**Background**

Small manufacturers want to automate picking, placing and machine tending at benches where people also work. They need a six-axis collaborative robot arm that two people can lift onto a stand and teach by hand. A separate cabinet supplies 48 V DC and the motion commands.

**Goals**

- Payload 5 kg, with its centre of mass up to 80 mm in front of the tool face, held indefinitely with the arm stretched out level.
- Reach 800 mm from the shoulder axis to the wrist centre.
- Joint speeds of 180°/s at the first four joints and 200°/s at the last two.
- Travel from the upright pose: base and tool a full turn each way, shoulder ±110°, elbow and wrist bend ±120°.
- Repeatability ±0.1 mm.
- The arm holds its pose when power fails, and knows its pose at switch-on without a homing run.
- A stop must not make a gripper drop its load.
- Unexpected contact with a person is detected and stops the arm.

**Constraints**

- Volume: 600 arms a year.
- Mass at most 28 kg.
- Floor-standing on a flat stand, with six M6 screws on a 140 mm circle and two 6 mm dowels on the same circle. The foot and its fixed connector stay within 110 mm of the base axis.
- Tool face to ISO 9409-1-50-4-M6.
- The gripper gets 24 V at 0.8 A and signal lines at the tool end. Teaching buttons are within reach there.
- No cable or hose runs outside the arm between base and tool end.
- Indoor use with dust and splashes, IP54.
- A failed joint drive can be exchanged as a unit in a workshop.

---

**What the stretched arm asks of each joint**

The worst steady case is the arm level and straight, with 5 kg held 80 mm off the tool face. I split the reach into 380 mm of upper arm and 420 mm of forearm, and the tool face lies 155 mm beyond the wrist centre. The load's lever is then 1.035 m at the shoulder, 0.655 m at the elbow and 0.235 m at the wrist bend. The load alone asks 51, 32 and 11.5 N m. My estimate of the arm's own weight adds about 62, 21 and 1.8 N m. The totals are about 113, 53 and 13.3 N m.

**Three housings with two drives each**

Six single-joint housings would need six castings, boards and covers. Wherever two axes cross, I put both drives in one L-shaped housing: base and shoulder, elbow and forearm roll, wrist bend and tool roll. One two-axis board then serves each pair.

The links could be forks that hold each housing from both sides. A fork needs a second bearing and covers the housing's back, where the board has to be reached. One-sided links leave that side free. The price is that one bearing takes all the tilt, so the output bearing is a crossed roller type.

The column must be long enough for its drive to clear the one that crosses it. In the shoulder, 131 mm leaves 1.3 mm between them.

**Reducers, motors and brakes**

A planetary gear has backlash, and one arcminute of it moves the wrist by 0.23 mm at 800 mm. I use strain wave gears of 101:1, which also have the short hollow form that internal cables need.

| | Base, shoulder | Elbow, forearm roll | Wrist bend, tool roll |
|---|---|---|---|
| Reducer size | 25 | 20 | 14 |
| Motor | 76 × 32 mm, 560 W | 60 × 24 mm, 250 W | 43 × 20 mm, 100 W |
| Worst steady load | 113 N m | 53 N m | 13.3 N m |
| Rated / peak torque | 124 / 204 N m | 55 / 107 N m | 14 / 36 N m |
| Brake at the output | 242 N m | 121 N m | 32 N m |

The rated torque is motor power over joint speed at 70% efficiency: 0.7 × 560 / 3.14 = 124.8, rounded down to 124 N m. In the wrist, the reducer's permitted mean torque sets it instead. The next smaller of these three drives fails in both upper classes: 113 N m exceeds the size 20's peak, and 53 N m that of the size 14. The shoulder keeps about 90 N m for acceleration.

The base bearing carries the shoulder's moment as tilt. At the 204 N m peak that is 204 / 0.085 = 2.4 kN each side of its roller circle, to be confirmed against the supplier's permitted moment.

**A drive that comes out in one piece**

Each joint is a cartridge pushed into a bored housing mouth. A turned aluminium carrier holds the stator and centres the motor in the reducer. A 42CrMo4 shaft carries rotor, wave generator and brake hub. Its rear bearing is fixed, and the front one slides against a wave spring. Small keeper screws hold the cartridge together outside its housing.

Friction under the screws carries the torque. Twelve M4 at 3.6 N m clamp about 4.5 kN each: 12 × 4,500 × 0.15 × 0.051 = 413 N m, twice the peak. The link's 14 M4 on a 77 mm circle give 364 N m. A dowel only sets the angle.

**Knowing the output angle through a hollow shaft**

A motor encoder alone can't tell which of 101 turns it is in after a cartridge change, nor see the reducer wind up. A tube pressed into the output flange runs back through the motor shaft to a second magnet ring, and one read head sees both. The tube also keeps the cables off the spinning shaft. A rigid tube would force the tail bearing sideways whenever the output tilts, so four crossed pairs of slits make it flexible in bending.

**Cast links, turned drives, moulded covers**

The links are curved, hollow and closed. Milling the upper arm from solid would start with a block of about 14 kg, and no cutter could hollow it in one piece. A die-casting tool can't draw such a hollow either. At 600 a year I choose A356 sand castings round one core, with about 5.5 mm of wall in the links and 4 to 4.5 mm in the housings, milled only where pieces meet. The base opens downward and needs no core.

Strength isn't critical. Even with the shoulder's full 204 N m at the upper arm's slimmest section, roughly a 72 mm tube, bending gives 204,000 / (π × 33² × 5.5) = 11 MPa. The forearm is slimmer, roughly a 46 mm tube, and the elbow's peak gives 107,000 / (π × 20² × 5.5) = 15 MPa there. Tripled at a notch, that is 45 MPa, under the 60 MPa or so that A356-T6 bears in fatigue.

Caps and covers are PC-ABS mouldings. Their feet bottom in the casting, so the foam gasket below is squeezed by a set amount: from 2 to 1.3 mm, and from 3 to 1.8 mm under the shoulder cover. Heat plates are laser-cut aluminium sheet. The tool body is milled and the tool flange turned.

**Cables that twist without sliding contacts**

Travel is limited, so slip rings would add wear for nothing. Two power cores and one bus cable pass through the first five joints. At each they leave the tube in a slack loop of three quarters of a turn, and a clip then anchors them to the link. Only the length between that clip and the grommet at the board twists. Four thin loose cores pass the tool roll, where the length is short. The trunk's plugs fit through the tubes, so the harness can be drawn in ready made.

**Stopping, holding and feeling contact**

Motors, brakes and standby have separate 48 V feeds. A stop cuts the first two, so the brakes close. Standby keeps controllers, encoders and gripper alive. Contact is read from motor current, without torque sensors. That saves length in every joint, but reducer friction hides light touches. For work beside people, I therefore set speed and trip current before release by measured contact forces within ISO/TS 15066, which may slow the arm; where no setting suffices, joint torque sensors have to go in, at the cost of length.

**Bought parts**

Reducers with their output bearings, frameless motors, brakes, encoders, ball bearings, seals, connectors and screws are bought.

**Building and servicing it**

1. Build and close each cartridge on the bench.
2. Fit two cartridges to each housing, with O-rings and bright rings.
3. Join the arm from the base up. The base's screws go in from below, those of the links through the cap openings and the forearm's root opening, and the tool body's from the tool side.
4. Draw in the harness, then fit heat plates, boards, grommets and plugs.
5. Close the tool flange, base plate, covers and caps.

To change a drive, open the housing's cover and whatever closes the link's end, unplug the cables, take out the grommet and draw the cables from the tube; at the tool end, its board comes out too. Then undo the link, take off the bright ring and pull the cartridge.

**Check against the brief**

| Target | Verdict |
|---|---|
| 5 kg at 80 mm, held indefinitely | Not shown yet: on estimated weights, only about 4% to spare at the elbow and 5% at the wrist. Weights, and motor heat in the closed housings, have to be measured; if they come out too high, the elbow needs a stronger motor, for its speed too, and the wrist a larger drive |
| Reach 800 mm | Met: 380 + 420 |
| Speeds 180 and 200°/s | To be tested: at the worst steady load the motor rating suffices by only about 4% at the elbow, on estimated weights; contact forces may set less beside people, and the shoulder slows toward ±110° |
| Travel | Met: shoulder ±110°, elbow ±150°, the others ±360°; cable life in twist to be tested |
| Repeatability ±0.1 mm | To be tested; one 19-bit encoder step is 0.01 mm at 800 mm |
| Holds its pose without power | Met: brakes hold over twice the load |
| Pose known at switch-on | Met: absolute encoders with turn counters |
| Gripper keeps its load | Met: standby feed survives a stop |
| Contact detection | To be tested |
| 600 a year | Processes chosen for it; not costed |
| Mass 28 kg | Met: 25 kg, estimated |
| Stand | Met: six M6, two dowels; connector ends 94 mm from the axis |
| Tool face | Met: ISO 9409-1-50-4-M6 |
| Tool supply and buttons | Met: 24 V, 1 A, signal lines, three buttons |
| No outside cables | Met |
| IP54 | To be tested |
| Exchangeable drive | Met |

At 110° of shoulder travel the upper arm's end clears the stand's level by about 35 mm. Beyond about 115° it would strike a wide table top, so the shoulder's travel ends at ±110° on every stand. Before release, the cabinet's controller gets this as a safety-rated limit, with a safety-rated lower speed ahead of it: at 180°/s the 5° left pass in 0.03 s, too short a time to stop the arm above the top. At each angle the shoulder may move only as fast as it can still stop before 115°, by stopping angles measured with 5 kg and the arm stretched out. Even the 35 mm left at 110° can crush a hand, so the contact forces have to be measured there too. The values of the lower speed, and of the speed and trip current for work beside people, stay open until these measurements are made.

These weak spots stay open:

- There are no hard stops. The controller alone protects the cables from overtravel, and the arm from itself near the ends of travel. Before release, every axis needs either a stop or a safety-rated limit like the shoulder's.
- A long gripper can't fold right back past the forearm's root. The controller has to limit the wrist bend to suit each gripper's length.
- Some covers have few screws. As the plastic creeps, I estimate that gasket squeeze can fall to just over 20% midway between them, below the 25% I want. Those covers must get more screws or a thicker gasket before the IP54 test.
- The slit tube's stiffness, and so its share of the position error, is an estimate still to be measured.

design.py (build123d, millimetres) builds the pieces and their assembly, and ends with product, the parts list, where each made piece names the folder of its shop programs. Its other words: bodies: what moves as one, the first standing still; joins: how the copies of a body hold; joints: a tree, each at 0 in the pose drawn; couples: gears, screws, belts and cables; cables: drawn only; order: each copy with the way it comes from, and how far; show: about six seconds of the product at work; stands: false if it is held, hung or bolted down; mounted: what a wall, door or bench holds; yearly: how many are made in a year; spec: the ratings, loads, sizes and flows of such a product; drives: what moves each axis; tools: tool points with their payload; unit: two parts of one bought reducer or screw; tolerances: datums, sizes and fits that matter, by piece. Part 1 of 3:

FILE: design.py
"""Six-axis collaborative arm: 800 mm reach, 5 kg payload, three two-drive housings and two one-sided links."""

import functools
import math
from types import SimpleNamespace as Sizes

from build123d import *
from build123d.topology import SkipClean


# ---------------------------------------------------------------- axes
SHOULDER_HEIGHT, UPPER_ARM, FOREARM, FLANGE_REACH = 220, 380, 420, 155
POSE = (-4, 44, -91, 46, -96.5, 1.5)  # degrees from the upright arm
RANGES = (360, 110, 150, 360, 360, 360)  # the controller's limits each way from the upright arm; a wide table top sets that of axis 2, the arm itself that of axis 3
RATIO, EFFICIENCY = 101, 0.7
PAYLOAD = 5
JOINT_GAP = 0.8  # between a bright ring and the link that turns beside it

# ---------------------------------------------------------------- fits and threads
SLIP, BOND, CLEAR, PRESS, JOURNAL, LEAD_IN = 0.03, 0.06, 0.3, 0.03, 0.01, 0.5
BEARING_SLIDE, BEARING_BOND = 0.01, 0.02  # round an outer ring that floats, and one that is bonded
REGISTER, TUBE_PRESS = 0.02, 0.025  # how tight the spigots are that centre a motor on its reducer, and a cable tube in its flange
FLAT_PLAY = 0.1  # between a shaft's two drive flats and those of a hub
CORD, CORD_GROOVE, CORD_DEPTH = 1, 1.35, 0.75  # the O-rings at the reducers and round the tool flange's screws
FOAM, THICK_FOAM = Sizes(free=2, gap=1.3), Sizes(free=3, gap=1.8)  # closed-cell gaskets, as cut and as squeezed at the screws
PITCH = {2: 0.4, 2.5: 0.45, 3: 0.5, 4: 0.7, 6: 1, 8: 0.75, 12: 1, 20: 1.5}
CLEARANCE = {2: 2.4, 2.5: 2.9, 3: 3.4, 4: 4.5, 6: 6.6}
HEAD = {2: 3.8, 2.5: 4.5, 3: 5.5, 4: 7}  # ISO 4762
KEY = {2: 1.5, 2.5: 2, 3: 2.5, 4: 3}
DRILL_POINT = 140


# ---------------------------------------------------------------- joint cartridges
def cartridge(**sizes):
    """Adds the levels along the axis: z = 0 is the housing's mouth, +z is toward the link."""
    j = Sizes(**sizes)
    j.race_top = j.ring - j.lip
    j.race_foot = j.race_top - j.race
    j.brim_foot = j.race_foot - BRIM
    j.seat = j.brim_foot - j.flange
    j.spline_foot = j.race_top + 1
    j.spline_top = j.spline_foot + j.spline_w
    j.wave_top = j.spline_top - WAVE_GAP
    j.wave_foot = j.wave_top - j.wave_w
    j.shaft_top = j.spline_top + j.seal_w - 1
    j.output = j.spline_top + j.output_w
    j.heads = j.output + j.link_wall
    j.neck_top = j.output + PILOT_HEIGHT + j.neck
    j.nose = j.wave_foot - NOSE_GAP
    j.shaft_seal_foot = j.nose - j.seal_w
    j.spring_foot = j.shaft_seal_foot - 1.5 - WAVE_SPRING
    j.front_bearing = j.spring_foot - j.bearing_w
    j.stator_top = j.seat - 1.5
    j.rotor_top = j.stator_top - END_TURNS
    j.rotor_foot = j.stator_top - j.stator_l + END_TURNS
    j.shield_top = j.stator_top - j.stator_l - 3
    j.rear_bearing = j.shield_top + 0.5 - j.bearing_w
    j.brake_top = j.rear_bearing - BRAKE_SPIGOT - SPIGOT_GAP
    j.brake_foot = j.brake_top - j.brake_l
    j.shaft_foot = j.brake_foot - 3.5
    j.tail = j.brake_foot - MOUNT_HEIGHT - READ_HEAD
    j.tube_end = j.tail - TAIL_BEARING_W - TAIL_END_PLAY - 1
    j.rollers = (j.race_foot + j.race_top - 3) / 2
    j.stack_circle = (j.carrier + j.stator) / 2
    j.rated = min(int(EFFICIENCY * j.watts / math.radians(j.speed)), j.mean)
    return j


BRIM, END_TURNS, FLEX_WALL, WAVE_GAP, NOSE_GAP, CARRIER_SPIGOT = 3, 4, 0.6, 1.7, 1.5, 1.8
WAVE_SPRING, WAVE_SPRING_FREE, BRAKE_SPIGOT, SPIGOT_GAP, SNAP_RING, SNAP_GROOVE = 2, 3.5, 1.5, 0.1, 1.2, 1.3
MOUNT_FLANGE, MOUNT_HEIGHT, MOUNT_WALL, READ_HEAD, ENCODER_RING, ENCODER_GAP, TAIL_BEARING_W = 2, 6, 5, 2, 1.5, 0.5, 4
PILOT_HEIGHT, SPLINE_SKIRT, SPIGOT, TUBE_GRIND = 3, 2.5, 1.2, 0.1
TAIL_WALL, TAIL_END_PLAY = 2.2, 0.1  # round the tail bearing, and between it and the encoder's head
SLIT_PAIRS, SLIT, SLIT_RING = 4, 0.8, 1  # the flexible coupling that is sawn into a cable tube
KEEPER, KEEPER_HOLE, KEEPER_SINK, CARRIER_KEEPER, FLANGE_KEEPER = 2, 2.7, 2.1, 8, 20  # the screws that hold a cartridge together outside its housing
SHIELD_KEEPER, SHIELD_GRIP, SHIELD_THREAD, SHIELD_KEEPER_ANGLE = 8, 3.5, 5.5, 100  # two more on the end shield: length, steel under the head, thread in the carrier, degrees from the leads' notch
HOUSING_PIN, PIN, PIN_L = 2, 3, 8  # the dowel that clocks a cartridge in its housing, where it is bonded with epoxy, and the one that clocks the tool flange on its body
RING_FOOT, RING_CORD, RING_REBATE, RING_REBATE_TOP = 0.3, 1.5, 1.8, 1.15  # the O-ring under a bright ring
LIP_GROOVE, LIP_GROOVE_DEPTH, LIP_PRESS = 1.5, 0.8, 0.3  # the lip in the gap over it
# flats: across the shaft's drive flats; neck: the length that the output flange adds to the cable tube's seat; clip: bolt pitches round to a link's cable clip
# bridge: what a pair of slits leaves of the cable tube's wall, at each side
# pin_circle: sets the housing's dowel 1.5 diameters or more from the carrier's rim and from the ledge's bore
# mean, peak: the reducer's permitted torques; watts: the motor's rated output at the joint's speed; holds: the brake's torque; preload: newtons of the wave spring
LARGE = cartridge(
    size=25, mean=140, peak=204, watts=560, holds=2.4, speed=180, preload=80, grams=dict(gear=520, race=790, stator=620, rotor=160, brake=330),
    outer=110, circle=102, screws=12, screw=4, screw_l=35, ring=16, lip=2.5, race=18, flange=4.5, mouth=94, pin_circle=102,
    spline=85, spline_w=12, flex=63, wave_w=9, seal=94, output_circle=77, places=16, skip=8, link_screw_l=35, dowel=4, dowel_l=20, output_w=5, pilot=64, link_wall=7, neck=12, clip=6.5,
    carrier=91, stator=76, stator_l=32, rotor=46, rotor_seat=28, journal=25, bearing=37, bearing_w=7, bearing_name=6805, snap=24.3, track=24, shaft_seal=32, collar=28, collar_seal=35, seal_w=4,
    hub=23, flats=22, encoder_seat=22, shaft_bore=19.5, tube=18, tube_wall=1.5, bridge=4.5, brake_l=14, stack=3, stack_l=30, encoder=42, tail_bore=20, tail_bearing=27, tail_name=6704, notch=6)
MEDIUM = cartridge(
    size=20, mean=64, peak=107, watts=250, holds=1.2, speed=180, preload=80, grams=dict(gear=300, race=510, stator=280, rotor=60, brake=190),
    outer=90, circle=84, screws=12, screw=3, screw_l=30, ring=13, lip=2, race=16.5, flange=3.5, mouth=77, pin_circle=83.4,
    spline=70, spline_w=8.5, flex=50, wave_w=8, seal=78, output_circle=62, places=16, skip=8, link_screw_l=25, dowel=3, dowel_l=14, output_w=4, pilot=50, link_wall=6, neck=12, clip=14.5,
    carrier=74, stator=60, stator_l=24, rotor=37, rotor_seat=28, journal=25, bearing=37, bearing_w=7, bearing_name=6805, snap=24.3, track=24, shaft_seal=32, collar=28, collar_seal=35, seal_w=4,
    hub=23, flats=22, encoder_seat=22, shaft_bore=19.5, tube=18, tube_wall=1.5, bridge=4.5, brake_l=12, stack=3, stack_l=30, encoder=42, tail_bore=20, tail_bearing=27, tail_name=6704, notch=6)
SMALL = cartridge(
    size=14, mean=14, peak=36, watts=100, holds=0.32, speed=200, preload=50, grams=dict(gear=120, race=240, stator=120, rotor=24, brake=100),
    outer=70, circle=64, screws=8, screw=3, screw_l=25, ring=10, lip=2, race=12, flange=3, mouth=57, pin_circle=63.4,
    spline=50, spline_w=7, flex=35, wave_w=6, seal=58, output_circle=44, places=12, skip=3, link_screw_l=25, dowel=3, dowel_l=14, output_w=4, pilot=32, link_wall=5, neck=6, clip=9,
    carrier=55, stator=43, stator_l=20, rotor=26, rotor_seat=19, journal=17, bearing=26, bearing_w=5, bearing_name=6803, snap=16.4, track=16, shaft_seal=22, collar=18, collar_seal=24, seal_w=3,
    hub=15, flats=14.5, encoder_seat=14.5, shaft_bore=13, tube=12, tube_wall=1, bridge=2, brake_l=11, stack=2.5, stack_l=25, encoder=33, tail_bore=15, tail_bearing=21, tail_name=6702, notch=5)

# ---------------------------------------------------------------- housings: column along +z, barrel along -y, origin where the axes meet
# column, mouth, head: radii; height, length: to the two mouths; rim, tilt: the cover's seat; front, back, side: how far the blend runs along column and barrel
# notches: degrees round the rim to the cover's screws; throat: the bore of the grommet that grips the leads; outlet: its board feeds the next through a fuse
# crown, crown_r: the cover's back; crown_drop sets it in so that the cover leaves its mould
# foam: the cover's gasket; the shoulder's is thick, to follow the half of the rim that has no screw
SHOULDER = Sizes(joint=LARGE, column=58.5, waist=0, height=131, mouth=58.5, length=78, head=65.5, rim=43, tilt=28, front=(62, 23), back=(66, 42), side=(38, 14),
                 crown=82, crown_r=58.5, crown_drop=10, wall=4.5, screw=3, foam=THICK_FOAM, notches=(0, 90, -90), throat=12, outlet=True, board=80, board_hole=22, board_circle=70, board_y=0, pad=(18, 30))
ELBOW = Sizes(joint=MEDIUM, column=48, waist=0, height=112, mouth=51.5, length=69, head=54, rim=35, tilt=26, front=(68, 27), back=(44, 24), side=(33, 13),
              crown=66, crown_r=45, crown_drop=5, wall=4.5, screw=3, foam=FOAM, notches=(0, 112, -112), throat=11, outlet=True, board=80, board_hole=22, board_circle=70, board_y=0, pad=(18, 30))
WRIST = Sizes(joint=SMALL, column=40.5, waist=2.5, height=105, mouth=37.5, length=52, head=41, rim=38, tilt=26, front=(64, 17), back=(56, 30), side=(20, 8),
              crown=64, crown_r=36, crown_drop=6.5, wall=4, screw=2.5, foam=FOAM, notches=(0, 112, -112), throat=8.5, outlet=False, board=58, board_hole=14, board_circle=50, board_y=1, pad=(10, 22))
STOCK = 2  # on cast faces that are machined
MOUTH_LEDGE, RIM_LEDGE, RIM_THICK = 13, 12.5, 7
PLATE_SCREWS, BOARD_POSTS = (55, -55, 180), (-90, 30, 150)  # degrees round the rim
HEAT_PLATE, PLATE_ARM, POST_LENGTH, STANDOFF, BOARD, BOSS_ROOM = 2, 8, 6, 4.2, 1.6, 5.8
FUSE_REACH, FUSE_WINDOW = 6.2, (8, 11.5, 2)  # from the outlet's plus pin to its fuse
GROMMET_WALL, GROMMET_TAIL, GROMMET_BARB, GROMMET_GRIP, TIE = 1, 3.3, 0.5, 0.1, 1.8

# ---------------------------------------------------------------- blue mouldings
SHELL, DRAFT, SCREW_INSET, FOOT, FOOT_SINK = 2.2, 2, 7.5, 6, 1.5
RIM_LAND = 1.2  # an upright band at the mould's parting, where the gate is cut off
FOOT_SEAT, GASKET_EAR = FOOT + 0.5, FOOT / 2 + 3.2
GASKET_WIDTH = 3.6
RIB, RIB_DRAFT, RIB_PITCH, RIB_CLEAR, RIB_SLOPE = 1.3, 0.5, 24, 2, 45  # the ribs inside a wide cap, which keep its rim on the gasket between its two screws
# keel: how far those ribs reach below the rim, into the link's opening
SHOULDER_CAP = Sizes(r=48.5, height=8.5, edge=5, dome=1.5, seat=167, spot=50, blend=18, opening=43.5, screw=3, foam=FOAM, keel=6)
ELBOW_CAP = Sizes(r=41, height=8.5, edge=5, dome=1.2, seat=140, spot=44, blend=0, opening=35.5, screw=3, foam=FOAM, keel=4)
WRIST_CAP = Sizes(r=33.5, height=6.5, edge=4, dome=1, seat=106.5, spot=36.5, blend=0, opening=28, screw=2.5, foam=FOAM, keel=0)
CAP_SLOPE = 15  # degrees of the crescent that blends a cap's seat into its link
CAP_LEDGE, CAP_EAR = 6, 10
ROOT = Sizes(r=43, straight=14, y=-3, z=188, tilt=25, ledge=4.5, screw=2.5, foam=FOAM, keel=10)  # the oval cover in the forearm's scoop

# ---------------------------------------------------------------- links: z along the link, y along its pitch axes
# Rows: z; then y, half width and fullness of the inner side, the same of the outer side; and where the two meet.
ROUND = math.sqrt(2) - 1  # the fullness of a circle
LINK_WALL, MOUTH_REACH, BACK_FACE = 5.5, 95, 4
CLIP_SCREW, CLIP_SCREW_L, CLIP_WIDTH, CLIP_STRAP, CLIP_REACH = 3, 6, 6, 1, 7.5  # the P-clips that anchor the trunk on a link at each joint
TRUNK_CLIP, FOREARM_CLIP = 5, 4.2  # their bores, 0.4 under the bundles that they grip
UPPER_ARM_ROWS = [
    (0, -82, 60.5, 0.8, -171, 54.5, 0.85, 0.25), (14, -82, 60.5, 0.8, -171, 54.5, 0.85, 0.25), (55, -90, 55, 0.7, -169, 45, 0.8, 0.35),
    (100, -98, 50, 0.6, -169, 38, 0.78, 0.4), (160, -93, 49, 0.56, -170, 33, 0.76, 0.42), (230, -87, 47, 0.54, -164, 31, 0.76, 0.42),
    (290, -83, 45, 0.52, -155, 30, 0.76, 0.42), (335, -77, 47, 0.6, -148, 34, 0.74, 0.35), (366, -70, 55.5, 0.76, -144, 45.5, 0.85, 0.3),
    (UPPER_ARM, -70, 55.5, 0.76, -144, 45.5, 0.85, 0.3)]
FOREARM_ROWS = [
    (122, 49, 49, ROUND, -49, 49, ROUND, 0.5), (138, 52, 52, ROUND, -60, 51, ROUND, 0.5), (168, 53, 52, ROUND, -89, 50, ROUND, 0.4),
    (198, 42, 51, ROUND, -104, 44, 0.45, 0.45), (224, -22, 48, 0.5, -113, 35, 0.5, 0.45), (248, -63, 39, 0.58, -116, 31, 0.58, 0.45),
    (300, -73, 32, 0.6, -118, 27, 0.64, 0.45), (350, -72, 29, 0.58, -118, 25, 0.66, 0.45), (385, -60, 33, 0.62, -115, 29, 0.7, 0.4),
    (408, -50, 40.5, 0.8, -111, 36, 0.88, 0.3), (FOREARM, -50, 40.5, 0.8, -111, 36, 0.88, 0.3)]
SCOOP = [(62, 172), (10, 191), (-25, 204), (-50, 224), (-63, 266)]  # y, z of the hollow over the forearm's root
SCOOP_EDGE = 3  # the radius of its rim
SCOOP_CROWN = 3  # draft across the scoop

# ---------------------------------------------------------------- base
FOOT_RADIUS, FOOT_HEIGHT, FLARE, FOOT_CIRCLE, FOOT_BOLTS, FOOT_RECESS, FOOT_FLOOR = 78, 24, (66, 48), 140, 6, 12, 11
RECESS_EDGE = 2  # the radius round each bolt's recess
BASE_ROOM, BASE_RIB, BASE_PLATE, PLATE_RECESS, PLATE_CIRCLE = 118, 9, 126, 4, 112
FOOT_PIN, FOOT_PIN_DEPTH = 6, 9  # two dowel holes in the foot
INLET_HEIGHT, INLET_BOSS, INLET_FACE = 22, 34, 80  # the cable socket at the back

# ---------------------------------------------------------------- tool end: z from the wrist centre
TOOL_RADIUS, TOOL_TOP, LUG_REACH, LUG_WIDTH = 42.5, 146.6, 57, 46
ISO_CIRCLE, ISO_SPIGOT, ISO_RECESS, ISO_DEPTH, ISO_PIN, ISO_THREAD, ISO_TURN = 50, 63, 31.5, 6, 6, 7.5, 67.5  # ISO 9409-1-50-4-M6
FLANGE_CIRCLE, FLANGE_HEADS, FLANGE_EDGE = 61, 146, 1
FLANGE_SEAM = 0.2  # between the flange's rim and the body
FLANGE_SPIGOT, SPIGOT_FLOOR, PIN_PROUD, LEAD_ROOM, LEAD_ROOM_DEPTH = 78, 143, 3, 25, 2.5
TOOL_CORD_BORE, TOOL_CORD, TOOL_GROOVE, TOOL_GLAND = 72, 1.5, 2, 1.15  # the O-ring under the flange's spigot
SCREW_CORD_BORE, SCREW_GLAND = 5, 7.2  # the O-ring round each of the flange's screws, and its recess in the body
TOOL_POCKET, LUG_POCKET, LUG_POCKET_REACH, SOCKET_WAY = 52, 28, 34.5, 10
LEAD_WAY, SLANT_FOOT, SLANT_ANGLE, SLANT_LENGTH = 7, (-43.5, 124.5), 45, 17  # the buttons' ways, and y, z where the middle one's turns up to the board
TOOL_POST, TOOL_BOARD, TOOL_BOARD_HOLE, TOOL_THROAT = 6, 50, 10, 3
BUTTONS, BUTTON, BUTTON_THREAD, BUTTON_LENGTH = [(12, 135), (0, 124), (-12, 135)], 8, 8, 12  # x, z on the lug's flat
BUTTON_SEAT, BUTTON_SINK, BEZEL, BEZEL_HEIGHT = 10, 1, 9.6, 1.5
BEZEL_SLOT, BEZEL_SLOT_DEPTH = 1.2, 0.8  # two, for the forked driver that tightens a button
TOOL_SOCKET = (23, 133)  # along the lug's side from the round, and z
SOCKET_PANEL, SOCKET_PANEL_DEPTH, SOCKET_PANEL_CORNER = (22, 30), 1.2, 3.5  # the sunk field round it, which a 14 mm socket wrench enters
INLET_SOCKET, TOOL_IO_SOCKET = (20, 14, 24, 5.5, 14), (12, 8, 14, 3.2, 6)  # thread, its length, across the hexagon's flats, its height, the whole height


# ================================================================ helpers
def polar(radius, angle):
    return radius * math.cos(math.radians(angle)), radius * math.sin(math.radians(angle))


def circle_of(diameter, count, start=0):
    return [polar(diameter / 2, start + 360 * k / count) for k in range(count)]


def chamfered(profile):
    """A profile of (r, z) corners; a third number breaks that corner."""
    points = []
    for before, p, after in zip(profile[-1:] + profile, profile, profile[1:] + profile):
        here = Vector(*p[:2])
        points += [here + (Vector(*q[:2]) - here).normalized() * p[2] for q in (before, after)] if len(p) > 2 else [here]
    return [(p.X, p.Y) for p in points]


def half_section(profile):
    return Face(Wire.make_polygon([(r, 0, z) for r, z in chamfered(profile)]))


def band(inside, outside, foot, top):
    """The half section of a plain ring, by its diameters."""
    return half_section([(inside / 2, foot), (outside / 2, foot), (outside / 2, top), (inside / 2, top)])


def holes(kind, d, points, z, depth, through=False, way=-1):
    """A group of "drill", "ream", "tap" or "sink" (flat-bottomed) holes that start at z and run along way."""
    core = round(d - PITCH[d], 1 if d > 3 else 2) if kind == "tap" else round(d - 0.2, 1) if kind == "ream" else d
    drilled = depth if through or kind in ("drill", "sink") else depth + (2 * PITCH[d] + 0.5 if kind == "tap" else 1)
    return Sizes(kind=kind, d=d, core=core, points=points, z=z, depth=depth, drilled=drilled, through=through, way=way)


def bores(groups, at=Location()):
    """What the hole groups take away."""
    cut = []
    for g in groups:
        bore = g.core
        tip = 0 if g.through or g.kind == "sink" else bore / 2 / math.tan(math.radians(DRILL_POINT / 2))
        steps = [(0, 0), (g.d / 2, 0), (g.d / 2, g.depth), *([(bore / 2, g.depth), (bore / 2, g.drilled)] if g.drilled > g.depth else []), (0, g.drilled + tip)]
        one = Solid.revolve(half_section([(r, g.z + g.way * s) for r, s in steps]), 360, Axis.Z)
        cut += [at * Pos(x, y) * one for x, y in g.points]
    return cut


def threads(groups, at=Location()):
    return [{"male": False, "d": g.d, "pitch": PITCH[g.d], "from": list((at * Pos(x, y, g.z)).position), "to": list((at * Pos(x, y, g.z + g.way * g.depth)).position)}
            for g in groups if g.kind == "tap" for x, y in g.points]


def spun(profile, at=Location()):
    return at * Solid.revolve(half_section(profile), 360, Axis.Z)


def rod(d, foot, top, at=Location()):
    return spun([(0, foot), (d / 2, foot), (d / 2, top), (0, top)], at)


def oval(width, x0, x1, z=0.0):
    """A slot's outline at height z, with its end centres at x0 and x1."""
    with BuildSketch() as sketch, Locations(((x0 + x1) / 2, 0)):
        SlotCenterToCenter(x1 - x0, width)
    return Pos(0, 0, z) * sketch.face()


def drafted_slot(width, x0, x1, foot, top, draft):
    grow = 2 * (top - foot) * math.tan(math.radians(draft))
    return Solid.make_loft([oval(width, x0, x1, foot).outer_wire(), oval(width + grow, x0, x1, top).outer_wire()], True)


def smooth(rows):
    """Cuts the corners of a list of rows twice, so that a loft through them flows."""
    for _ in range(2):
        cut = [tuple(a + (b - a) * f for a, b in zip(p, q)) for p, q in zip(rows, rows[1:]) for f in (0.25, 0.75)]
        rows = [rows[0], *cut[1:-1], rows[-1]]
    return rows


# ================================================================ joint cartridges: pieces that are made
def housing_bolts(j):
    return circle_of(j.circle, j.screws)


def link_bolts(j):
    return [p for k, p in enumerate(circle_of(j.output_circle, j.places)) if k % j.skip]


def dowel_place(j):
    return [(j.output_circle / 2, 0)]


def housing_pin(j):
    return [polar(j.pin_circle / 2, 180 / j.screws)]


def pin_foot(j):
    return j.brim_foot - 0.5 - PIN_L


def stack_bolts(j):
    return circle_of(j.stack_circle, 3, 60)


def carrier_keepers(j):
    return circle_of((j.carrier + j.outer) / 2, 2, 90 + 180 / j.screws)


def shield_keepers(j):
    """Not quite opposite, so that they go in only when the shield's notch lies on the carrier's."""
    return [polar(j.stack_circle / 2, side * SHIELD_KEEPER_ANGLE) for side in (1, -1)]


def shield_keeper_seat(j):
    return j.shield_top - SHIELD_GRIP


def flange_keeper(j):
    return [(-j.output_circle / 2, 0)]


def keeper_holes(points, z, thick, way):
    return [holes("sink", HEAD[KEEPER] + 0.4, points, z, KEEPER_SINK, way=way), holes("drill", KEEPER_HOLE, points, z + way * KEEPER_SINK, thick - KEEPER_SINK, True, way)]


def encoder_bolts(j):
    return circle_of(j.encoder + MOUNT_WALL, 3, 60)


def notch_start(j):
    return (j.stator + j.notch) / 2 + 0.5


def lead_notch(j, z):
    """The way of the motor's leads along the cartridge."""
    return oval(j.notch, notch_start(j), j.carrier, z)


def carrier_profile(j):
    """Its spigot centres the motor in the flexspline's brim without play; its flange stays clear of the housing's bore.
    Its nose carries the front bearing close under the wave generator, where it slides against the wave spring."""
    spigot, flange, seat = (j.spline + REGISTER) / 2, (j.outer - CLEAR) / 2, (j.bearing + BEARING_SLIDE) / 2
    shoulder, nose_r, relief = j.spring_foot + WAVE_SPRING, j.bearing / 2 + 3, j.bearing / 2 + LEAD_IN
    return [(j.shaft_seal / 2, j.nose, LEAD_IN), (nose_r, j.nose, LEAD_IN), (nose_r, j.brim_foot + CARRIER_SPIGOT), (spigot, j.brim_foot + CARRIER_SPIGOT, 0.3),
            (spigot, j.brim_foot), (flange, j.brim_foot, 0.3), (flange, j.seat, LEAD_IN),
            (j.carrier / 2, j.seat), (j.carrier / 2, j.shield_top, LEAD_IN), (j.stator / 2, j.shield_top, 0.3), (j.stator / 2, j.stator_top), (j.stator / 2 - 1.5, j.stator_top),
            (j.stator / 2 - 1.5, j.seat), (relief, j.seat, 0.3), (relief, j.front_bearing - 2), (seat, j.front_bearing - 1),
            (seat, shoulder), (j.shaft_seal / 2 - 1, shoulder), (j.shaft_seal / 2 - 1, j.shaft_seal_foot), (j.shaft_seal / 2, j.shaft_seal_foot)]


def carrier_holes(j):
    """From the stator's end, and from the reducer's."""
    return ([holes("tap", j.stack, stack_bolts(j), j.shield_top, 9, way=1), holes("tap", KEEPER, shield_keepers(j), j.shield_top, SHIELD_THREAD, way=1),
             keeper_holes(carrier_keepers(j), j.seat, j.flange, 1)[0]],
            [holes("drill", CLEARANCE[j.screw], housing_bolts(j), j.brim_foot, j.flange, True), holes("drill", KEEPER_HOLE, carrier_keepers(j), j.brim_foot, j.flange - KEEPER_SINK, True),
             holes("ream", HOUSING_PIN + SLIP, housing_pin(j), j.brim_foot, j.flange, True)])


def make_motor_carrier(j):
    rear, front = carrier_holes(j)
    with BuildPart() as carrier:
        revolve(half_section(carrier_profile(j)), Axis.Z)
        add(bores(rear + front), mode=Mode.SUBTRACT)
        extrude(oval(j.notch, j.stator / 2 - j.notch, j.carrier, j.shield_top), j.notch + 1, (0, 0, 1), mode=Mode.SUBTRACT)
    return carrier.part


def shield_profile(j):
    """Holds the fixed bearing, whose outer ring is bonded against a lip and shut in by the brake's spigot. Its pilot sits in the carrier without play."""
    pilot, seat, lip, top = (j.stator + REGISTER) / 2, (j.bearing + BEARING_BOND) / 2, j.bearing / 2 - 1.5, j.rear_bearing + j.bearing_w
    return [(lip, j.shield_top + 2, 0.3), (pilot, j.shield_top + 2, 0.3), (pilot, j.shield_top), (j.carrier / 2, j.shield_top, 0.3),
            (j.carrier / 2, j.brake_top, 0.3), (seat, j.brake_top, LEAD_IN), (seat, top), (lip, top)]


def shield_holes(j):
    """For the stack screws, and for the two keepers, whose heads lie sunk under the brake."""
    seat = shield_keeper_seat(j)
    return [holes("drill", CLEARANCE[j.stack], stack_bolts(j), j.brake_top, j.shield_top - j.brake_top + 2, True, 1),
            holes("sink", HEAD[KEEPER] + 0.4, shield_keepers(j), j.brake_top, seat - j.brake_top, way=1), holes("drill", CLEARANCE[KEEPER], shield_keepers(j), seat, SHIELD_GRIP, True, 1)]


def make_end_shield(j):
    with BuildPart() as shield:
        revolve(half_section(shield_profile(j)), Axis.Z)
        add(bores(shield_holes(j)), mode=Mode.SUBTRACT)
        extrude(lead_notch(j, j.brake_top), j.shield_top - j.brake_top, (0, 0, 1), mode=Mode.SUBTRACT)
    return shield.part


def shaft_profile(j):
    """It steps down from the rotor to both ends, so that no ring is pressed over another's seat or over the seal's track."""
    hub, journal, seat, end = (j.hub + PRESS) / 2, (j.journal + JOURNAL) / 2, (j.rotor_seat - BOND) / 2, (j.encoder_seat - BOND) / 2
    front, rear, back = j.spring_foot + 0.5, j.rear_bearing + j.bearing_w, j.rotor_seat / 2
    return [(j.shaft_bore / 2, j.shaft_top), (hub, j.shaft_top, 0.4), (hub, j.wave_foot), (j.track / 2, j.wave_foot, 0.2), (j.track / 2, front), (journal, front, 0.2), (journal, j.front_bearing),
            (seat, j.front_bearing, 0.3), (seat, j.rotor_foot), (back + 1.5, j.rotor_foot), (back + 1.5, j.rotor_foot - 2), (back, j.rotor_foot - 2), (back, rear), (journal, rear),
            (journal, j.brake_top - 1, 0.4), (hub, j.brake_top - 1), (hub, j.brake_foot - 0.5), (end, j.brake_foot - 0.5), (end, j.shaft_foot, 0.3), (j.shaft_bore / 2, j.shaft_foot)]


def flat_runs(j):
    """The end that each pair of drive flats starts from and the shoulder that it runs to: under the wave generator, and under the brake's hub."""
    return [(j.shaft_top, j.wave_foot), (j.shaft_foot, j.brake_top - 1)]


def hub_bore(j, z):
    """A hub is pressed on the round of its seat, and two flats drive it."""
    with BuildSketch(Plane.XY.offset(z)) as bore:
        Circle(j.hub / 2)
        Rectangle(j.flats + FLAT_PLAY, 2 * j.hub, mode=Mode.INTERSECT)
    return bore.sketch


def make_motor_shaft(j):
    with BuildPart() as shaft:
        revolve(half_section(shaft_profile(j)), Axis.Z)
        revolve(band(j.snap, j.rotor_seat, j.rear_bearing - SNAP_GROOVE, j.rear_bearing), Axis.Z, mode=Mode.SUBTRACT)
        for end, shoulder in flat_runs(j):
            with BuildSketch(Plane.XY.offset(end)), PolarLocations(j.flats / 2, 2):
                Rectangle(j.hub, j.hub, align=(Align.MIN, Align.CENTER))
            extrude(amount=shoulder - end, mode=Mode.SUBTRACT)
    return shaft.part


def mount_profile(j):
    """Its spigot centres it in the brake, and its hub centres the tail cap."""
    r, top = j.encoder / 2, j.brake_foot
    spigot, hub = r + SPIGOT - SLIP / 2, r + MOUNT_WALL - SLIP / 2
    return [(r, top + SPIGOT), (spigot, top + SPIGOT, 0.3), (spigot, top), (j.carrier / 2, top, 0.3), (j.carrier / 2, top - MOUNT_FLANGE), (hub, top - MOUNT_FLANGE),
            (hub, top - MOUNT_HEIGHT, 0.3), (r, top - MOUNT_HEIGHT)]


def mount_holes(j):
    return [holes("drill", CLEARANCE[j.stack], stack_bolts(j), j.brake_foot - MOUNT_FLANGE, MOUNT_FLANGE, True, 1), holes("tap", 2, encoder_bolts(j), j.brake_foot - MOUNT_HEIGHT, MOUNT_HEIGHT, True, 1)]


def make_encoder_mount(j):
    with BuildPart() as mount:
        revolve(half_section(mount_profile(j)), Axis.Z)
        add(bores(mount_holes(j)), mode=Mode.SUBTRACT)
        extrude(lead_notch(j, j.brake_foot), MOUNT_FLANGE, (0, 0, -1), mode=Mode.SUBTRACT)
    return mount.part


def tail_floor(j):
    return j.tail - TAIL_BEARING_W - TAIL_END_PLAY


def tail_cap_profile(j):
    """Clamps the encoder's head on the mount. The tail bearing is bonded in it against a lip, and so centres the output ring on the head."""
    r, skirt, back = j.encoder / 2 + MOUNT_WALL, j.tail + READ_HEAD + SPIGOT, j.tail - MOUNT_FLANGE
    seat, boss, lip, floor = (j.tail_bearing + BEARING_BOND) / 2, j.tail_bearing / 2 + TAIL_WALL, j.tail_bearing / 2 - 1, tail_floor(j)
    return [(r, skirt, 0.3), (r + SPIGOT, skirt), (r + SPIGOT, back, 0.3), (boss, back), (boss, j.tube_end, LEAD_IN), (lip, j.tube_end), (lip, floor), (seat, floor), (seat, j.tail, 0.3), (r, j.tail)]


def tail_cap_holes(j):
    return [holes("drill", CLEARANCE[2], encoder_bolts(j), j.tail - MOUNT_FLANGE, MOUNT_FLANGE, True, 1)]


def encoder_lead(j):
    """The radius at which the lead leaves the encoder's head."""
    return j.encoder / 2 - 1


def make_tail_cap(j):
    with BuildPart() as cap:
        revolve(half_section(tail_cap_profile(j)), Axis.Z)
        add(bores(tail_cap_holes(j)), mode=Mode.SUBTRACT)
        extrude(oval(j.notch, encoder_lead(j), j.carrier, j.tube_end), j.brake_foot - j.tube_end, (0, 0, 1), mode=Mode.SUBTRACT)
    return cap.part


def tube_top(j):
    return j.neck_top - 1.5


def tube_seat(j):
    return j.tube - TUBE_GRIND - TUBE_PRESS


def output_profile(j):
    """The cable tube is pressed into its neck, in a seat that is bored in one chucking with the circular spline's."""
    r, pilot, skirt, neck = j.spline / 2 + 2, (j.pilot - SLIP) / 2, j.spline_top - SPLINE_SKIRT, j.output + PILOT_HEIGHT
    way, seat, floor = j.tube / 2 - j.tube_wall, tube_seat(j) / 2, j.spline_top + j.seal_w
    return [(way, j.neck_top, LEAD_IN), (j.tube / 2 + 3, j.neck_top, LEAD_IN), (j.tube / 2 + 3, neck), (pilot, neck, LEAD_IN), (pilot, j.output), (r, j.output, 0.3),
            (r, skirt, 0.3), (j.spline / 2, skirt, LEAD_IN), (j.spline / 2, j.spline_top), (j.collar_seal / 2, j.spline_top, LEAD_IN), (j.collar_seal / 2, floor), (seat, floor, LEAD_IN),
            (seat, tube_top(j)), (way, tube_top(j))]


def output_holes(j):
    return [holes("drill", CLEARANCE[j.screw], link_bolts(j), j.output, j.output_w, True), holes("ream", j.dowel - PRESS, dowel_place(j), j.output, j.output_w, True),
            *keeper_holes(flange_keeper(j), j.output, j.output_w, -1)]


def make_output_flange(j):
    with BuildPart() as flange:
        revolve(half_section(output_profile(j)), Axis.Z)
        add(bores(output_holes(j)), mode=Mode.SUBTRACT)
    return flange.part


def tube_slits(j):
    """The foot of each pair of slits and the way that it opens, from the top down. They lie round the middle of the crossed roller bearing, about which the output tilts."""
    pitch = SLIT + SLIT_RING
    return [(j.rollers + ((SLIT_PAIRS - 1) / 2 - k) * pitch - SLIT / 2, 90 * k) for k in range(SLIT_PAIRS)]


def make_cable_tube(j):
    """Keeps the harness off the motor shaft, and brings the output's angle back to the encoder.
    Its crossed slits make a coupling that is stiff in twist and gives in bending and length, so that its end follows the tail bearing."""
    bore, outside, slits = j.tube / 2 - j.tube_wall, (j.tube - TUBE_GRIND) / 2, tube_slits(j)
    levels = [j.tube_end, slits[-1][0] - SLIT_RING, slits[0][0] + SLIT + SLIT_RING, tube_top(j)]  # the ends of the tail, the coupling and the seat
    with SkipClean(), BuildPart() as tube:
        revolve(half_section([*((outside, z) for z in levels), *((bore, z) for z in reversed(levels))]), Axis.Z, clean=False)
        for foot, angle in slits:
            with BuildSketch(Plane.XY.offset(foot)), PolarLocations(j.bridge / 2, 2, angle):
                Rectangle(j.tube, j.tube, align=(Align.MIN, Align.CENTER))
            extrude(amount=SLIT, clean=False, mode=Mode.SUBTRACT)
    return tube.part


def ring_profile(j, radius):
    bore, rebate = j.spline / 2 + 3, j.outer / 2 + RING_REBATE
    return [(bore, j.ring), (radius, j.ring, 0.3), (radius, RING_FOOT, 0.2), (rebate, RING_FOOT), (rebate, RING_REBATE_TOP), (j.outer / 2, RING_REBATE_TOP, 0.3), (j.outer / 2, j.race_top), (bore, j.race_top)]


def lip_groove(j):
    """The inner diameter of the gap seal's groove, just outside the screws' heads."""
    return j.outer + 0.4


def ring_holes(j):
    return [holes("drill", CLEARANCE[j.screw], housing_bolts(j), j.ring, j.lip, True)]


def make_joint_ring(j, radius):
    """The bright band over a joint; its lip lies under the cartridge's screws and keeps the seal in."""
    with BuildPart() as ring:
        revolve(half_section(ring_profile(j, radius)), Axis.Z)
        revolve(band(lip_groove(j), lip_groove(j) + 2 * LIP_GROOVE, j.ring - LIP_GROOVE_DEPTH, j.ring), Axis.Z, mode=Mode.SUBTRACT)
        add(bores(ring_holes(j)), mode=Mode.SUBTRACT)
    return ring.part


# ================================================================ joint cartridges: bought units
def make_plain(inside, outside, foot, top):
    with BuildPart() as ring:
        revolve(band(inside, outside, foot, top), Axis.Z)
    return ring.part


def make_o_ring(bore, cord):
    with BuildPart() as ring:
        Torus((bore + cord) / 2, cord / 2)
    return ring.part


def brim_cord(j):
    return j.spline + 3


def spline_cord(j):
    return j.flex + 2


def cord_groove(bore, foot):
    return band(bore + CORD - CORD_GROOVE, bore + CORD + CORD_GROOVE, foot, foot + CORD_DEPTH)


def make_flexspline(j):
    r, brim, web = j.flex / 2, (j.outer - SLIP) / 2, j.race_foot - FLEX_WALL
    with BuildPart() as hat:
        revolve(half_section([(brim, j.brim_foot), (brim, j.race_foot), (r, j.race_foot), (r, j.spline_top - 0.8), (r - FLEX_WALL, j.spline_top - 0.8), (r - FLEX_WALL, web),
                              (j.spline / 2, web), (j.spline / 2, j.brim_foot)]), Axis.Z)
        revolve(cord_groove(brim_cord(j), j.brim_foot), Axis.Z, mode=Mode.SUBTRACT)
        add(bores([holes("drill", CLEARANCE[j.screw], housing_bolts(j), j.race_foot, BRIM, True), holes("drill", KEEPER_HOLE, carrier_keepers(j), j.race_foot, BRIM, True)]), mode=Mode.SUBTRACT)
    return hat.part


def make_circular_spline(j):
    ways = ((CLEARANCE[j.screw], link_bolts(j)), (j.dowel + 0.1, dowel_place(j)), (KEEPER_HOLE, flange_keeper(j)))
    with BuildPart() as spline:
        revolve(band(j.flex + 0.3, j.spline - SLIP, j.spline_foot, j.spline_top), Axis.Z)
        revolve(cord_groove(spline_cord(j), j.spline_top - CORD_DEPTH), Axis.Z, mode=Mode.SUBTRACT)
        add(bores([holes("drill", size, points, j.spline_top, j.spline_w, True) for size, points in ways]), mode=Mode.SUBTRACT)
    return spline.part


def make_wave_generator(j):
    r = j.flex / 2 - FLEX_WALL - 0.1
    with BuildPart() as cam:
        revolve(half_section([(0, j.wave_foot), (r, j.wave_foot), (r, j.wave_top), (j.collar / 2, j.wave_top), (j.collar / 2, j.shaft_top, 0.8), (0, j.shaft_top)]), Axis.Z)
        extrude(hub_bore(j, j.wave_foot), j.shaft_top - j.wave_foot, mode=Mode.SUBTRACT)
        for z in (j.wave_foot, j.wave_top - 1):
            revolve(band(1.62 * r, 1.92 * r, z, z + 1), Axis.Z, mode=Mode.SUBTRACT)
    return cam.part


def raceway(j, play):
    """The V of the crossed rollers, from the foot up."""
    r, middle, v = j.spline / 2 + play, j.rollers, j.size / 8
    return [(r, middle - v), (r + v, middle), (r, middle + v)]


def inner_race_holes(j):
    return [holes("tap", size, points, j.spline_foot, j.spline_foot - j.race_foot - 1.5, True) for size, points in ((j.screw, link_bolts(j)), (KEEPER, flange_keeper(j)))]


def outer_race_holes(j):
    return [holes("drill", CLEARANCE[j.screw], housing_bolts(j), j.race_top, j.race, True), holes("tap", KEEPER, carrier_keepers(j), j.race_foot, 5.5, way=1)]


def make_inner_race(j):
    foot, r = j.race_foot + 1.5, j.flex / 2 + 1.5
    with BuildPart() as race:
        revolve(half_section([(r, foot), (j.spline / 2, foot), *raceway(j, 0), (j.spline / 2, j.spline_foot), (r, j.spline_foot)]), Axis.Z)
        add(bores(inner_race_holes(j)), mode=Mode.SUBTRACT)
    return race.part


def make_outer_race(j):
    r, seal = (j.outer - SLIP) / 2, j.race_top - 3
    with BuildPart() as race:
        revolve(half_section([(r, j.race_top), (r, j.race_foot), (j.spline / 2 + 0.04, j.race_foot), *raceway(j, 0.04), (j.spline / 2 + 0.04, seal), (j.seal / 2, seal), (j.seal / 2, j.race_top)]), Axis.Z)
        add(bores(outer_race_holes(j)), mode=Mode.SUBTRACT)
    return race.part


def make_lip_seal(shaft, bore, back, width, grease):
    """Its lip and open side face the grease, which lies above (1) or below (-1) it."""
    r, lip = shaft / 2, width - 0.5
    section = [(bore / 2, width), (bore / 2, 0), (r + 0.8, 0), (r, lip - 0.4), (r, lip), (r + 0.8, lip), (r + 1.6, 1), (bore / 2 - 0.9, 1), (bore / 2 - 0.9, width)]
    with BuildPart() as seal:
        revolve(half_section([(x, back + grease * s) for x, s in section]), Axis.Z)
    return seal.part


def make_output_seal(j):
    return make_lip_seal(j.spline, j.seal, j.race_top, 3, -1)


def make_shaft_seal(j):
    return make_lip_seal(j.track, j.shaft_seal, j.shaft_seal_foot, j.seal_w, 1)


def make_collar_seal(j):
    """Runs on the wave generator's collar, and keeps the grease out of the gap round the cable tube."""
    return make_lip_seal(j.collar, j.collar_seal, j.spline_top + j.seal_w, j.seal_w, -1)


def make_gap_seal(j):
    """Lies in the bright ring; its lip leans outward on the link's mouth, and keeps splashes out of the joint."""
    r, foot, tip = lip_groove(j) / 2, j.ring - LIP_GROOVE_DEPTH, j.ring + JOINT_GAP + LIP_PRESS
    with BuildPart() as seal:
        revolve(half_section([(r, foot), (r + LIP_GROOVE, foot), (r + LIP_GROOVE, j.ring), (r + 0.6, j.ring), (r + LIP_GROOVE, tip), (r + LIP_GROOVE - 0.4, tip), (r, j.ring)]), Axis.Z)
    return seal.part


def make_wave_spring(j):
    return make_plain(j.shaft_seal - 1.4, j.bearing - 0.4, j.spring_foot, j.spring_foot + WAVE_SPRING)


def make_snap_ring(j):
    with BuildPart() as ring:
        revolve(band(j.snap, j.snap + 3, j.rear_bearing - SNAP_RING, j.rear_bearing), Axis.Z, 350)
    return ring.part


def make_rotor(j):
    return make_plain(j.rotor_seat, j.rotor, j.rotor_foot, j.rotor_top)


def make_cable_sleeve(j):
    way = j.tube - 2 * j.tube_wall
    return make_plain(way - 1.2, way - 0.2, j.tube_end - 0.5, j.neck_top + 0.5)


def make_bearing_ring(bore, outside, w, outer):
    r, rim, play = bore / 2 + 0.16 * (outside - bore), outside / 2, 0.04 if outer else 0
    track = [(r + play, 2 * w / 3 - play), (r - 0.8 + play, 2 * w / 3 - play), (r - 0.8 + play, w / 3 + play), (r + play, w / 3 + play)]
    with BuildPart() as ring:
        if outer:
            revolve(half_section([(rim, 0), (rim, w), (rim - 1.5, w), (rim - 1.5, w - 0.3), (r + play, w - 0.3), *track, (r + play, 0.3), (rim - 1.5, 0.3), (rim - 1.5, 0)]), Axis.Z)
        else:
            revolve(half_section([(bore / 2, 0), (bore / 2, w), (r, w), *track, (r, 0)]), Axis.Z)
    return ring.part


def make_shaft_bearing(j, outer):
    return make_bearing_ring(j.journal, j.bearing, j.bearing_w, outer)


def make_tail_bearing(j, outer):
    return make_bearing_ring(j.tail_bore, j.tail_bearing, TAIL_BEARING_W, outer)


def make_stator(j):
    foot, r = j.stator_top - j.stator_l, j.rotor / 2 + 0.5
    with BuildPart() as stator:
        revolve(half_section([((j.stator - BOND) / 2, foot), ((j.stator - BOND) / 2, j.stator_top), (r + 1.5, j.stator_top), (r, j.rotor_top), (r, j.rotor_foot), (r + 1.5, foot)]), Axis.Z)
    return stator.part


def make_brake(j):
    """Coil, armature and counter plate, with the room of the disc between them. Its spigot enters the end shield."""
    with BuildPart() as brake:
        revolve(band(j.hub + 7, j.carrier, j.brake_foot, j.brake_top), Axis.Z)
        revolve(band(j.bearing - 3, j.bearing - JOURNAL, j.brake_top, j.brake_top + BRAKE_SPIGOT), Axis.Z)
        revolve(band(j.hub, j.encoder + 2 * SPIGOT, j.brake_foot, j.brake_foot + SPIGOT + CLEAR), Axis.Z, mode=Mode.SUBTRACT)
        revolve(band(j.hub, j.stator - 2, j.brake_top - 4.3, j.brake_top - 2), Axis.Z, mode=Mode.SUBTRACT)
        add(bores([holes("drill", CLEARANCE[j.stack], stack_bolts(j), j.brake_top, j.brake_l, True)]), mode=Mode.SUBTRACT)
        extrude(lead_notch(j, j.brake_top), j.brake_l, (0, 0, -1), mode=Mode.SUBTRACT)
    return brake.part


def make_brake_disc(j):
    with BuildPart() as disc:
        revolve(band(0, j.hub + 5, j.brake_foot - 0.5, j.brake_top - 1), Axis.Z)
        extrude(hub_bore(j, j.shaft_foot), j.brake_top - j.shaft_foot, mode=Mode.SUBTRACT)
        revolve(band(j.hub + 4, j.stator - 4, j.brake_top - 4.15, j.brake_top - 2.15), Axis.Z)
    return disc.part


def encoder_face(j):
    return j.brake_foot - MOUNT_HEIGHT + ENCODER_GAP


def make_motor_ring(j):
    with BuildPart() as ring:
        revolve(band(j.encoder_seat, j.encoder - 2, encoder_face(j), j.brake_foot - 0.5), Axis.Z)
        revolve(band(0, j.tail_bearing + 5, encoder_face(j), j.shaft_foot), Axis.Z, mode=Mode.SUBTRACT)
    return ring.part


def make_output_ring(j):
    """The magnet track, on a hub that runs in the tail bearing."""
    bore, shoulder = j.tube - TUBE_GRIND + BOND, tail_floor(j) + TAIL_BEARING_W
    with BuildPart() as ring:
        revolve(band(bore, j.tail_bore + JOURNAL, tail_floor(j), shoulder), Axis.Z)
        revolve(band(bore, j.tail_bore + 1.8, shoulder, encoder_face(j)), Axis.Z)
        revolve(band(bore, j.tail_bearing + 3, encoder_face(j), encoder_face(j) + ENCODER_RING), Axis.Z)
    return ring.part


def make_read_head(j):
    """One board that reads both magnet rings."""
    with BuildPart() as head:
        revolve(band(j.tail_bearing - 2, j.encoder + 2 * MOUNT_WALL - 0.1, j.tail, j.tail + READ_HEAD), Axis.Z)
        add(bores([holes("drill", CLEARANCE[2], encoder_bolts(j), j.tail + READ_HEAD, READ_HEAD, True)]), mode=Mode.SUBTRACT)
    return head.part

@functools.cache
def make_cap_screw(d, length):
    with BuildPart() as screw:
        revolve(half_section([(0, d), (HEAD[d] / 2, d, d / 10), (HEAD[d] / 2, 0), (d / 2, 0), (d / 2, -length, d / 10), (0, -length)]), Axis.Z)
        with BuildSketch(Plane.XY.offset(d)):
            RegularPolygon(KEY[d] / 2, 6, major_radius=False)
        extrude(amount=-0.55 * d, mode=Mode.SUBTRACT)
    return screw.part


def make_dowel(d, length):
    with BuildPart() as pin:
        revolve(half_section([(0, 0), (d / 2, 0, d / 10), (d / 2, length, d / 10), (0, length)]), Axis.Z)
    return pin.part


# ================================================================ housings
def in_housing(h, x, y, z, wall):
    """Whether a point lies in the barrel, the column or the blend between them, wall under the skin."""
    tilt = math.radians(h.tilt)
    past = math.hypot(1.6 * max((y - h.rim) * math.cos(tilt) - z * math.sin(tilt) - 5, 0), 2 * max(y - h.rim - 0.85 * h.head * math.tan(tilt), 0))
    swell = h.head - (h.head - h.mouth) * (min(y - 15, 0) / (h.length + 15)) ** 2
    column = h.column - h.waist * math.cos(math.pi / 2 * min(max(z, 0) / h.height, 1) ** 3) ** 2
    off_barrel, off_column = math.hypot(x, z, past) - swell + wall, math.hypot(x, y, 2 * min(z - 15, 0) ** 2 / h.head) - column + wall
    lean = y * y / (x * x + y * y + 1e-9)
    up, out = (s + (k + wall - s) * lean for s, k in zip(h.side, h.front if y < 0 else h.back))
    return max(1 - off_barrel / up, 0) ** 2.7 + max(1 - off_column / out, 0) ** 2.7 > 1


def to_skin(h, start, way, wall):
    (x, y, z), (dx, dy, dz), near, far = start, way, 0, 200
    while far - near > 1e-4:
        s = (near + far) / 2
        near, far = (s, far) if in_housing(h, x + dx * s, y + dy * s, z + dz * s, wall) else (near, s)
    return start + way * near


def half_outline(h, start, along, wall, count=20):
    """Points round the +x half of the housing's section in the plane of x and along."""
    a, b = (to_skin(h, start, along * k, wall) for k in (-1, 1))
    turns = (math.pi * k / count for k in range(count + 1))
    return [to_skin(h, (a + b) / 2, (Vector(h.head * math.sin(t), 0, 0) - (b - a) / 2 * math.cos(t)).normalized(), wall) for t in turns]


def half_curve(points):
    ends = [Vector((points[1] - points[0]).length, 0, 0), Vector(-(points[-1] - points[-2]).length, 0, 0)]
    return Edge.make_spline(points, ends, parameters=list(range(len(points))), scale=False)


def whole_face(points):
    return Face(Wire([half_curve(points), half_curve(points).mirror(Plane.YZ)]))


def mirrored_loft(rows):
    side = Shell.make_loft([Wire([half_curve(row)]) for row in rows]).face()
    return Solid(Shell([side, side.mirror(Plane.YZ), whole_face(rows[0]), whole_face(rows[-1])])).fix()


def housing_body(h, wall=0.0, count=40):
    """A loft through sections that fan from the column's mouth round to the barrel's."""
    rows, over = [], STOCK + 1 + bool(wall)
    for s in (k / (count - 1) for k in range(count)):
        turn = math.radians(90 * max((s - 0.2) / 0.8, 0) ** 2)
        along = Vector(0, math.cos(turn), -math.sin(turn))
        pivot = Vector(0, -h.length - over, h.head + 10 + (h.height + over - h.head - 10) * (1 - s) ** 4)
        rows.append(half_outline(h, pivot + along * min(-pivot.Y / max(along.Y, 1e-6), pivot.Z / max(-along.Z, 1e-6)), along, wall))
    return mirrored_loft(rows)


def mouths(h):
    """The frames of the column's and the barrel's cartridge."""
    return Pos(0, 0, h.height) * Rot(0, 0, 90), Pos(0, -h.length, 0) * Rot(90, 0, 0)


def rim(h):
    """The cover's seat: z points out of the housing, y toward the cover's deep side."""
    return Pos(0, h.rim, 0) * Rot(-90 - h.tilt, 0, 0)


def on_rim(h, point):
    return (rim(h).inverse() * Pos(point)).position


def rim_outline(h, inset):
    seat = Plane(rim(h))
    return [Vector(p.X, p.Y, 0) for p in (on_rim(h, q) for q in half_outline(h, seat.origin, seat.y_dir, inset))]


def rim_places(h, angles, inset=SCREW_INSET):
    """Points inset from the rim; 0 degrees is the side of the column."""
    seat = Plane(rim(h))
    ways = [seat.x_dir * math.sin(math.radians(a)) - seat.y_dir * math.cos(math.radians(a)) for a in angles]
    return [(round(p.X, 1), round(p.Y, 1)) for p in (on_rim(h, to_skin(h, seat.origin, way, inset)) for way in ways)]


def plate_places(h):
    return rim_places(h, PLATE_SCREWS, SCREW_INSET + 0.5)


def mouth_profile(j, stock=0.0):
    """What is taken out of a mouth: the pilot of the cartridge, and the way through its ledge."""
    r, way, foot = j.outer / 2 - stock, j.mouth / 2 - stock, j.seat - MOUTH_LEDGE - 1
    return [(0, 20), (r + (0 if stock else LEAD_IN), 20), *([] if stock else [(r + LEAD_IN, 0), (r, -LEAD_IN)]), (r, j.seat + stock), (way, j.seat + stock), (way, foot), (0, foot)]


def mouth_holes(j):
    return [holes("tap", j.screw, housing_bolts(j), j.seat, 2 * j.screw + 1), holes("ream", HOUSING_PIN + SLIP, housing_pin(j), j.seat, j.seat - pin_foot(j))]


def rim_holes(h):
    cover = rim_places(h, h.notches)
    return [holes("sink", FOOT_SEAT, cover, 0, FOOT_SINK), holes("tap", h.screw, cover, -FOOT_SINK, RIM_THICK + 2 - FOOT_SINK), holes("tap", h.screw, plate_places(h), 0, RIM_THICK + 2)]


def housing_room(h):
    """The cored room, with ledges left standing at both mouths and at the rim."""
    j = h.joint
    ledge = j.seat - MOUTH_LEDGE
    with BuildPart() as room:
        add(housing_body(h, h.wall))
        split(bisect_by=Plane(rim(h)).offset(-RIM_THICK), keep=Keep.BOTTOM)
        for at, r in zip(mouths(h), (h.column + 1, h.mouth + 1)):
            add(spun([(0, 30), (0, ledge + 1), (j.mouth / 2 - STOCK - 1, ledge + 1), (r, ledge - 5, 2.5), (r, 30)], at), mode=Mode.SUBTRACT)
        for at in mouths(h):
            add(spun(mouth_profile(j, STOCK)[:-2] + [(j.mouth / 2 - STOCK, j.tail + 5, 3), (0, j.tail + 5)], at))
        extrude(rim(h) * Pos(0, 0, -RIM_THICK - 1) * whole_face(rim_outline(h, RIM_LEDGE)), RIM_THICK + 21, Plane(rim(h)).z_dir)
    return room.part


def make_housing(h):
    with BuildPart() as housing:
        add(housing_body(h))
        for at in (*mouths(h), rim(h)):
            split(bisect_by=Plane(at), keep=Keep.BOTTOM)
        add(housing_room(h), mode=Mode.SUBTRACT)
        for at in mouths(h):
            add(spun(mouth_profile(h.joint), at), mode=Mode.SUBTRACT)
            add(bores(mouth_holes(h.joint), at), mode=Mode.SUBTRACT)
        add(bores(rim_holes(h), rim(h)), mode=Mode.SUBTRACT)
    return housing.part


# ================================================================ blue mouldings: z = 0 is the rim, +z the pull
def screw_pockets(places, screw, grow=0.0, reach=12):
    """The notches that the screws' heads lie in, or grown by the wall, the bosses round them."""
    width, foot = HEAD[screw] + 1.2 + 2 * grow, -1 if grow else SHELL
    return [Rot(0, 0, math.degrees(math.atan2(y, x))) * drafted_slot(width, math.hypot(x, y), math.hypot(x, y) + reach, foot, 60, DRAFT / 2) for x, y in places]


def feet(places, kind):
    """Feet that bottom in the casting, and so set the gasket's squeeze."""
    drop = kind.foam.gap + FOOT_SINK
    return [spun([(0, 0), (FOOT / 2, 0), (FOOT / 2 - 0.08, -drop, 0.3), (0, -drop)], Pos(x, y)) for x, y in places]


def screw_holes(places, kind):
    r, foot = CLEARANCE[kind.screw] / 2, -kind.foam.gap - FOOT_SINK
    return [spun([(0, SHELL), (r, SHELL), (r + 0.08, foot), (0, foot)], Pos(x, y)) for x, y in places]


def moulding(outside, inside, places, kind, reach=12):
    return Sizes(outside=outside, hollow=inside.cut(*screw_pockets(places, kind.screw, SHELL, reach)), pockets=screw_pockets(places, kind.screw, reach=reach),
                 feet=feet(places, kind), holes=screw_holes(places, kind), keels=[])


def ribbed(shape, keel, opening, straight=0):
    """Two ribs each way, from wall to wall; below the rim they go on as keels, whose ends slope in from the link's opening."""
    span = 2 * (math.sqrt(opening ** 2 - (RIB_PITCH / 2) ** 2) - RIB_CLEAR)
    with BuildPart() as grid, PolarLocations(RIB_PITCH / 2, 4):
        add(Rot(0, 0, 90) * drafted_slot(RIB, -60, 60, -keel, 40, RIB_DRAFT))
    with BuildPart() as keels:
        with BuildSketch():
            Rectangle(span, span + straight)
        extrude(amount=-keel, taper=RIB_SLOPE)
        add(grid.part, mode=Mode.INTERSECT)
    shape.hollow, shape.keels = shape.hollow - grid.part, [keels.part]
    return shape


def make_moulding(shape):
    with BuildPart() as cover:
        add(shape.outside)
        add(shape.hollow, mode=Mode.SUBTRACT)
        add(shape.pockets, mode=Mode.SUBTRACT)
        add(shape.feet + shape.keels)
        add(shape.holes, mode=Mode.SUBTRACT)
    return cover.part


def cover_body(h, wall=0.0):
    """A wedge that carries the barrel on from the slanted rim to a round, slightly domed back."""
    edge = [p + Vector(0, 0, RIM_LAND) for p in rim_outline(h, wall)]
    centre, count = to_skin(h, Plane(rim(h)).origin, -Plane(rim(h)).y_dir, 0).Z - h.crown_drop - h.crown_r, len(edge) - 1

    def disc(rise, share):
        r = share * (h.crown_r - wall)
        return [on_rim(h, (r * math.sin(math.pi * k / count), h.crown + rise - wall, centre + r * math.cos(math.pi * k / count))) for k in range(count + 1)]

    side = [[p + (q - p) * share for p, q in zip(edge, disc(0, 1))] for share in (0, 0.35, 0.7, 1)]
    return mirrored_loft(smooth([*side, disc(1.5, 0.8), disc(3, 0.45), disc(3.3, 0.1)])) + Solid.extrude(whole_face(edge), (0, 0, -RIM_LAND))


def cover_shape(h):
    return moulding(cover_body(h), cover_body(h, SHELL), rim_places(h, h.notches), h)


def cap_places(c):
    return circle_of(2 * (c.r - SCREW_INSET), 2)


def cap_body(c, wall=0.0):
    r, top = c.r - wall, c.height - wall
    with BuildPart() as body:
        with BuildSketch(Plane.XZ):
            with BuildLine():
                side = Polyline((0, top + c.dome), (0, 0), (r, 0), (r, RIM_LAND), (r - (top - RIM_LAND) * math.tan(math.radians(2 * DRAFT)), top))
                TangentArc((0, top + c.dome), side @ 1, tangent=(1, 0))
            make_face()
            fillet(vertices().sort_by(Axis.X)[-3], c.edge - wall)
        revolve(axis=Axis.Z)
    return Rot(0, 0, 90) * body.part


def cap_shape(c):
    shape = moulding(cap_body(c), cap_body(c, SHELL), cap_places(c), c)
    return ribbed(shape, c.keel, c.opening) if c.keel else shape


def root_seat():
    return Pos(0, ROOT.y, ROOT.z) * Rot(-ROOT.tilt, 0, 0)


def root_oval(inset, z=0.0):
    return Rot(0, 0, 90) * oval(2 * (ROOT.r - inset), -ROOT.straight / 2, ROOT.straight / 2, z)


def root_places():
    return circle_of(2 * (ROOT.r - SCREW_INSET - 0.4), 2)


def root_body(wall=0.0):
    """An oval plug whose top lies flush in the forearm's scoop."""
    plug = Solid.make_loft([root_oval(0.4 + wall).outer_wire(), root_oval(0.4 + wall + 25 * math.tan(math.radians(DRAFT / 2)), 25).outer_wire()], True)
    return plug - Pos(0, 0, -ROOT.foam.gap - wall) * root_seat().inverse() * scoop()


def root_shape():
    return ribbed(moulding(root_body(), root_body(SHELL), root_places(), ROOT), ROOT.keel, ROOT.r - ROOT.ledge, ROOT.straight)


def gasket_outline(kind):
    """The gasket under a cap, a cover or the root cover; its ears go round the feet, and seal the screws off."""
    insets = (0.4, 0.4 + GASKET_WIDTH)
    if kind is ROOT:
        (outer, inner), places = (root_oval(inset + 0.3) for inset in insets), root_places()
    elif hasattr(kind, "rim"):
        (outer, inner), places = (whole_face(rim_outline(kind, inset)) for inset in insets), rim_places(kind, kind.notches)
    else:
        (outer, inner), places = (Face(Wire.make_circle(kind.r - inset)) for inset in insets), cap_places(kind)
    with BuildSketch() as gasket:
        add(outer - inner)
        with Locations(*places):
            Circle(GASKET_EAR)
            Circle(FOOT / 2, mode=Mode.SUBTRACT)
    return gasket.face()


def make_gasket(kind):
    with BuildPart() as gasket:
        extrude(gasket_outline(kind), kind.foam.free, (0, 0, 1))
    return gasket.part


# ================================================================ links
def link_half(row, side):
    z, y_in, w_in, full_in, y_out, w_out, full_out, meet = row
    p, q = Vector(side * w_in, y_in, z), Vector(side * w_out, y_out, z)
    return [Edge.make_bezier((0, y_in, z), p, p + (q - p) * meet, weights=[1, full_in / (1 - full_in), 1]),
            Edge.make_bezier(p + (q - p) * meet, q, (0, y_out, z), weights=[1, full_out / (1 - full_out), 1])]
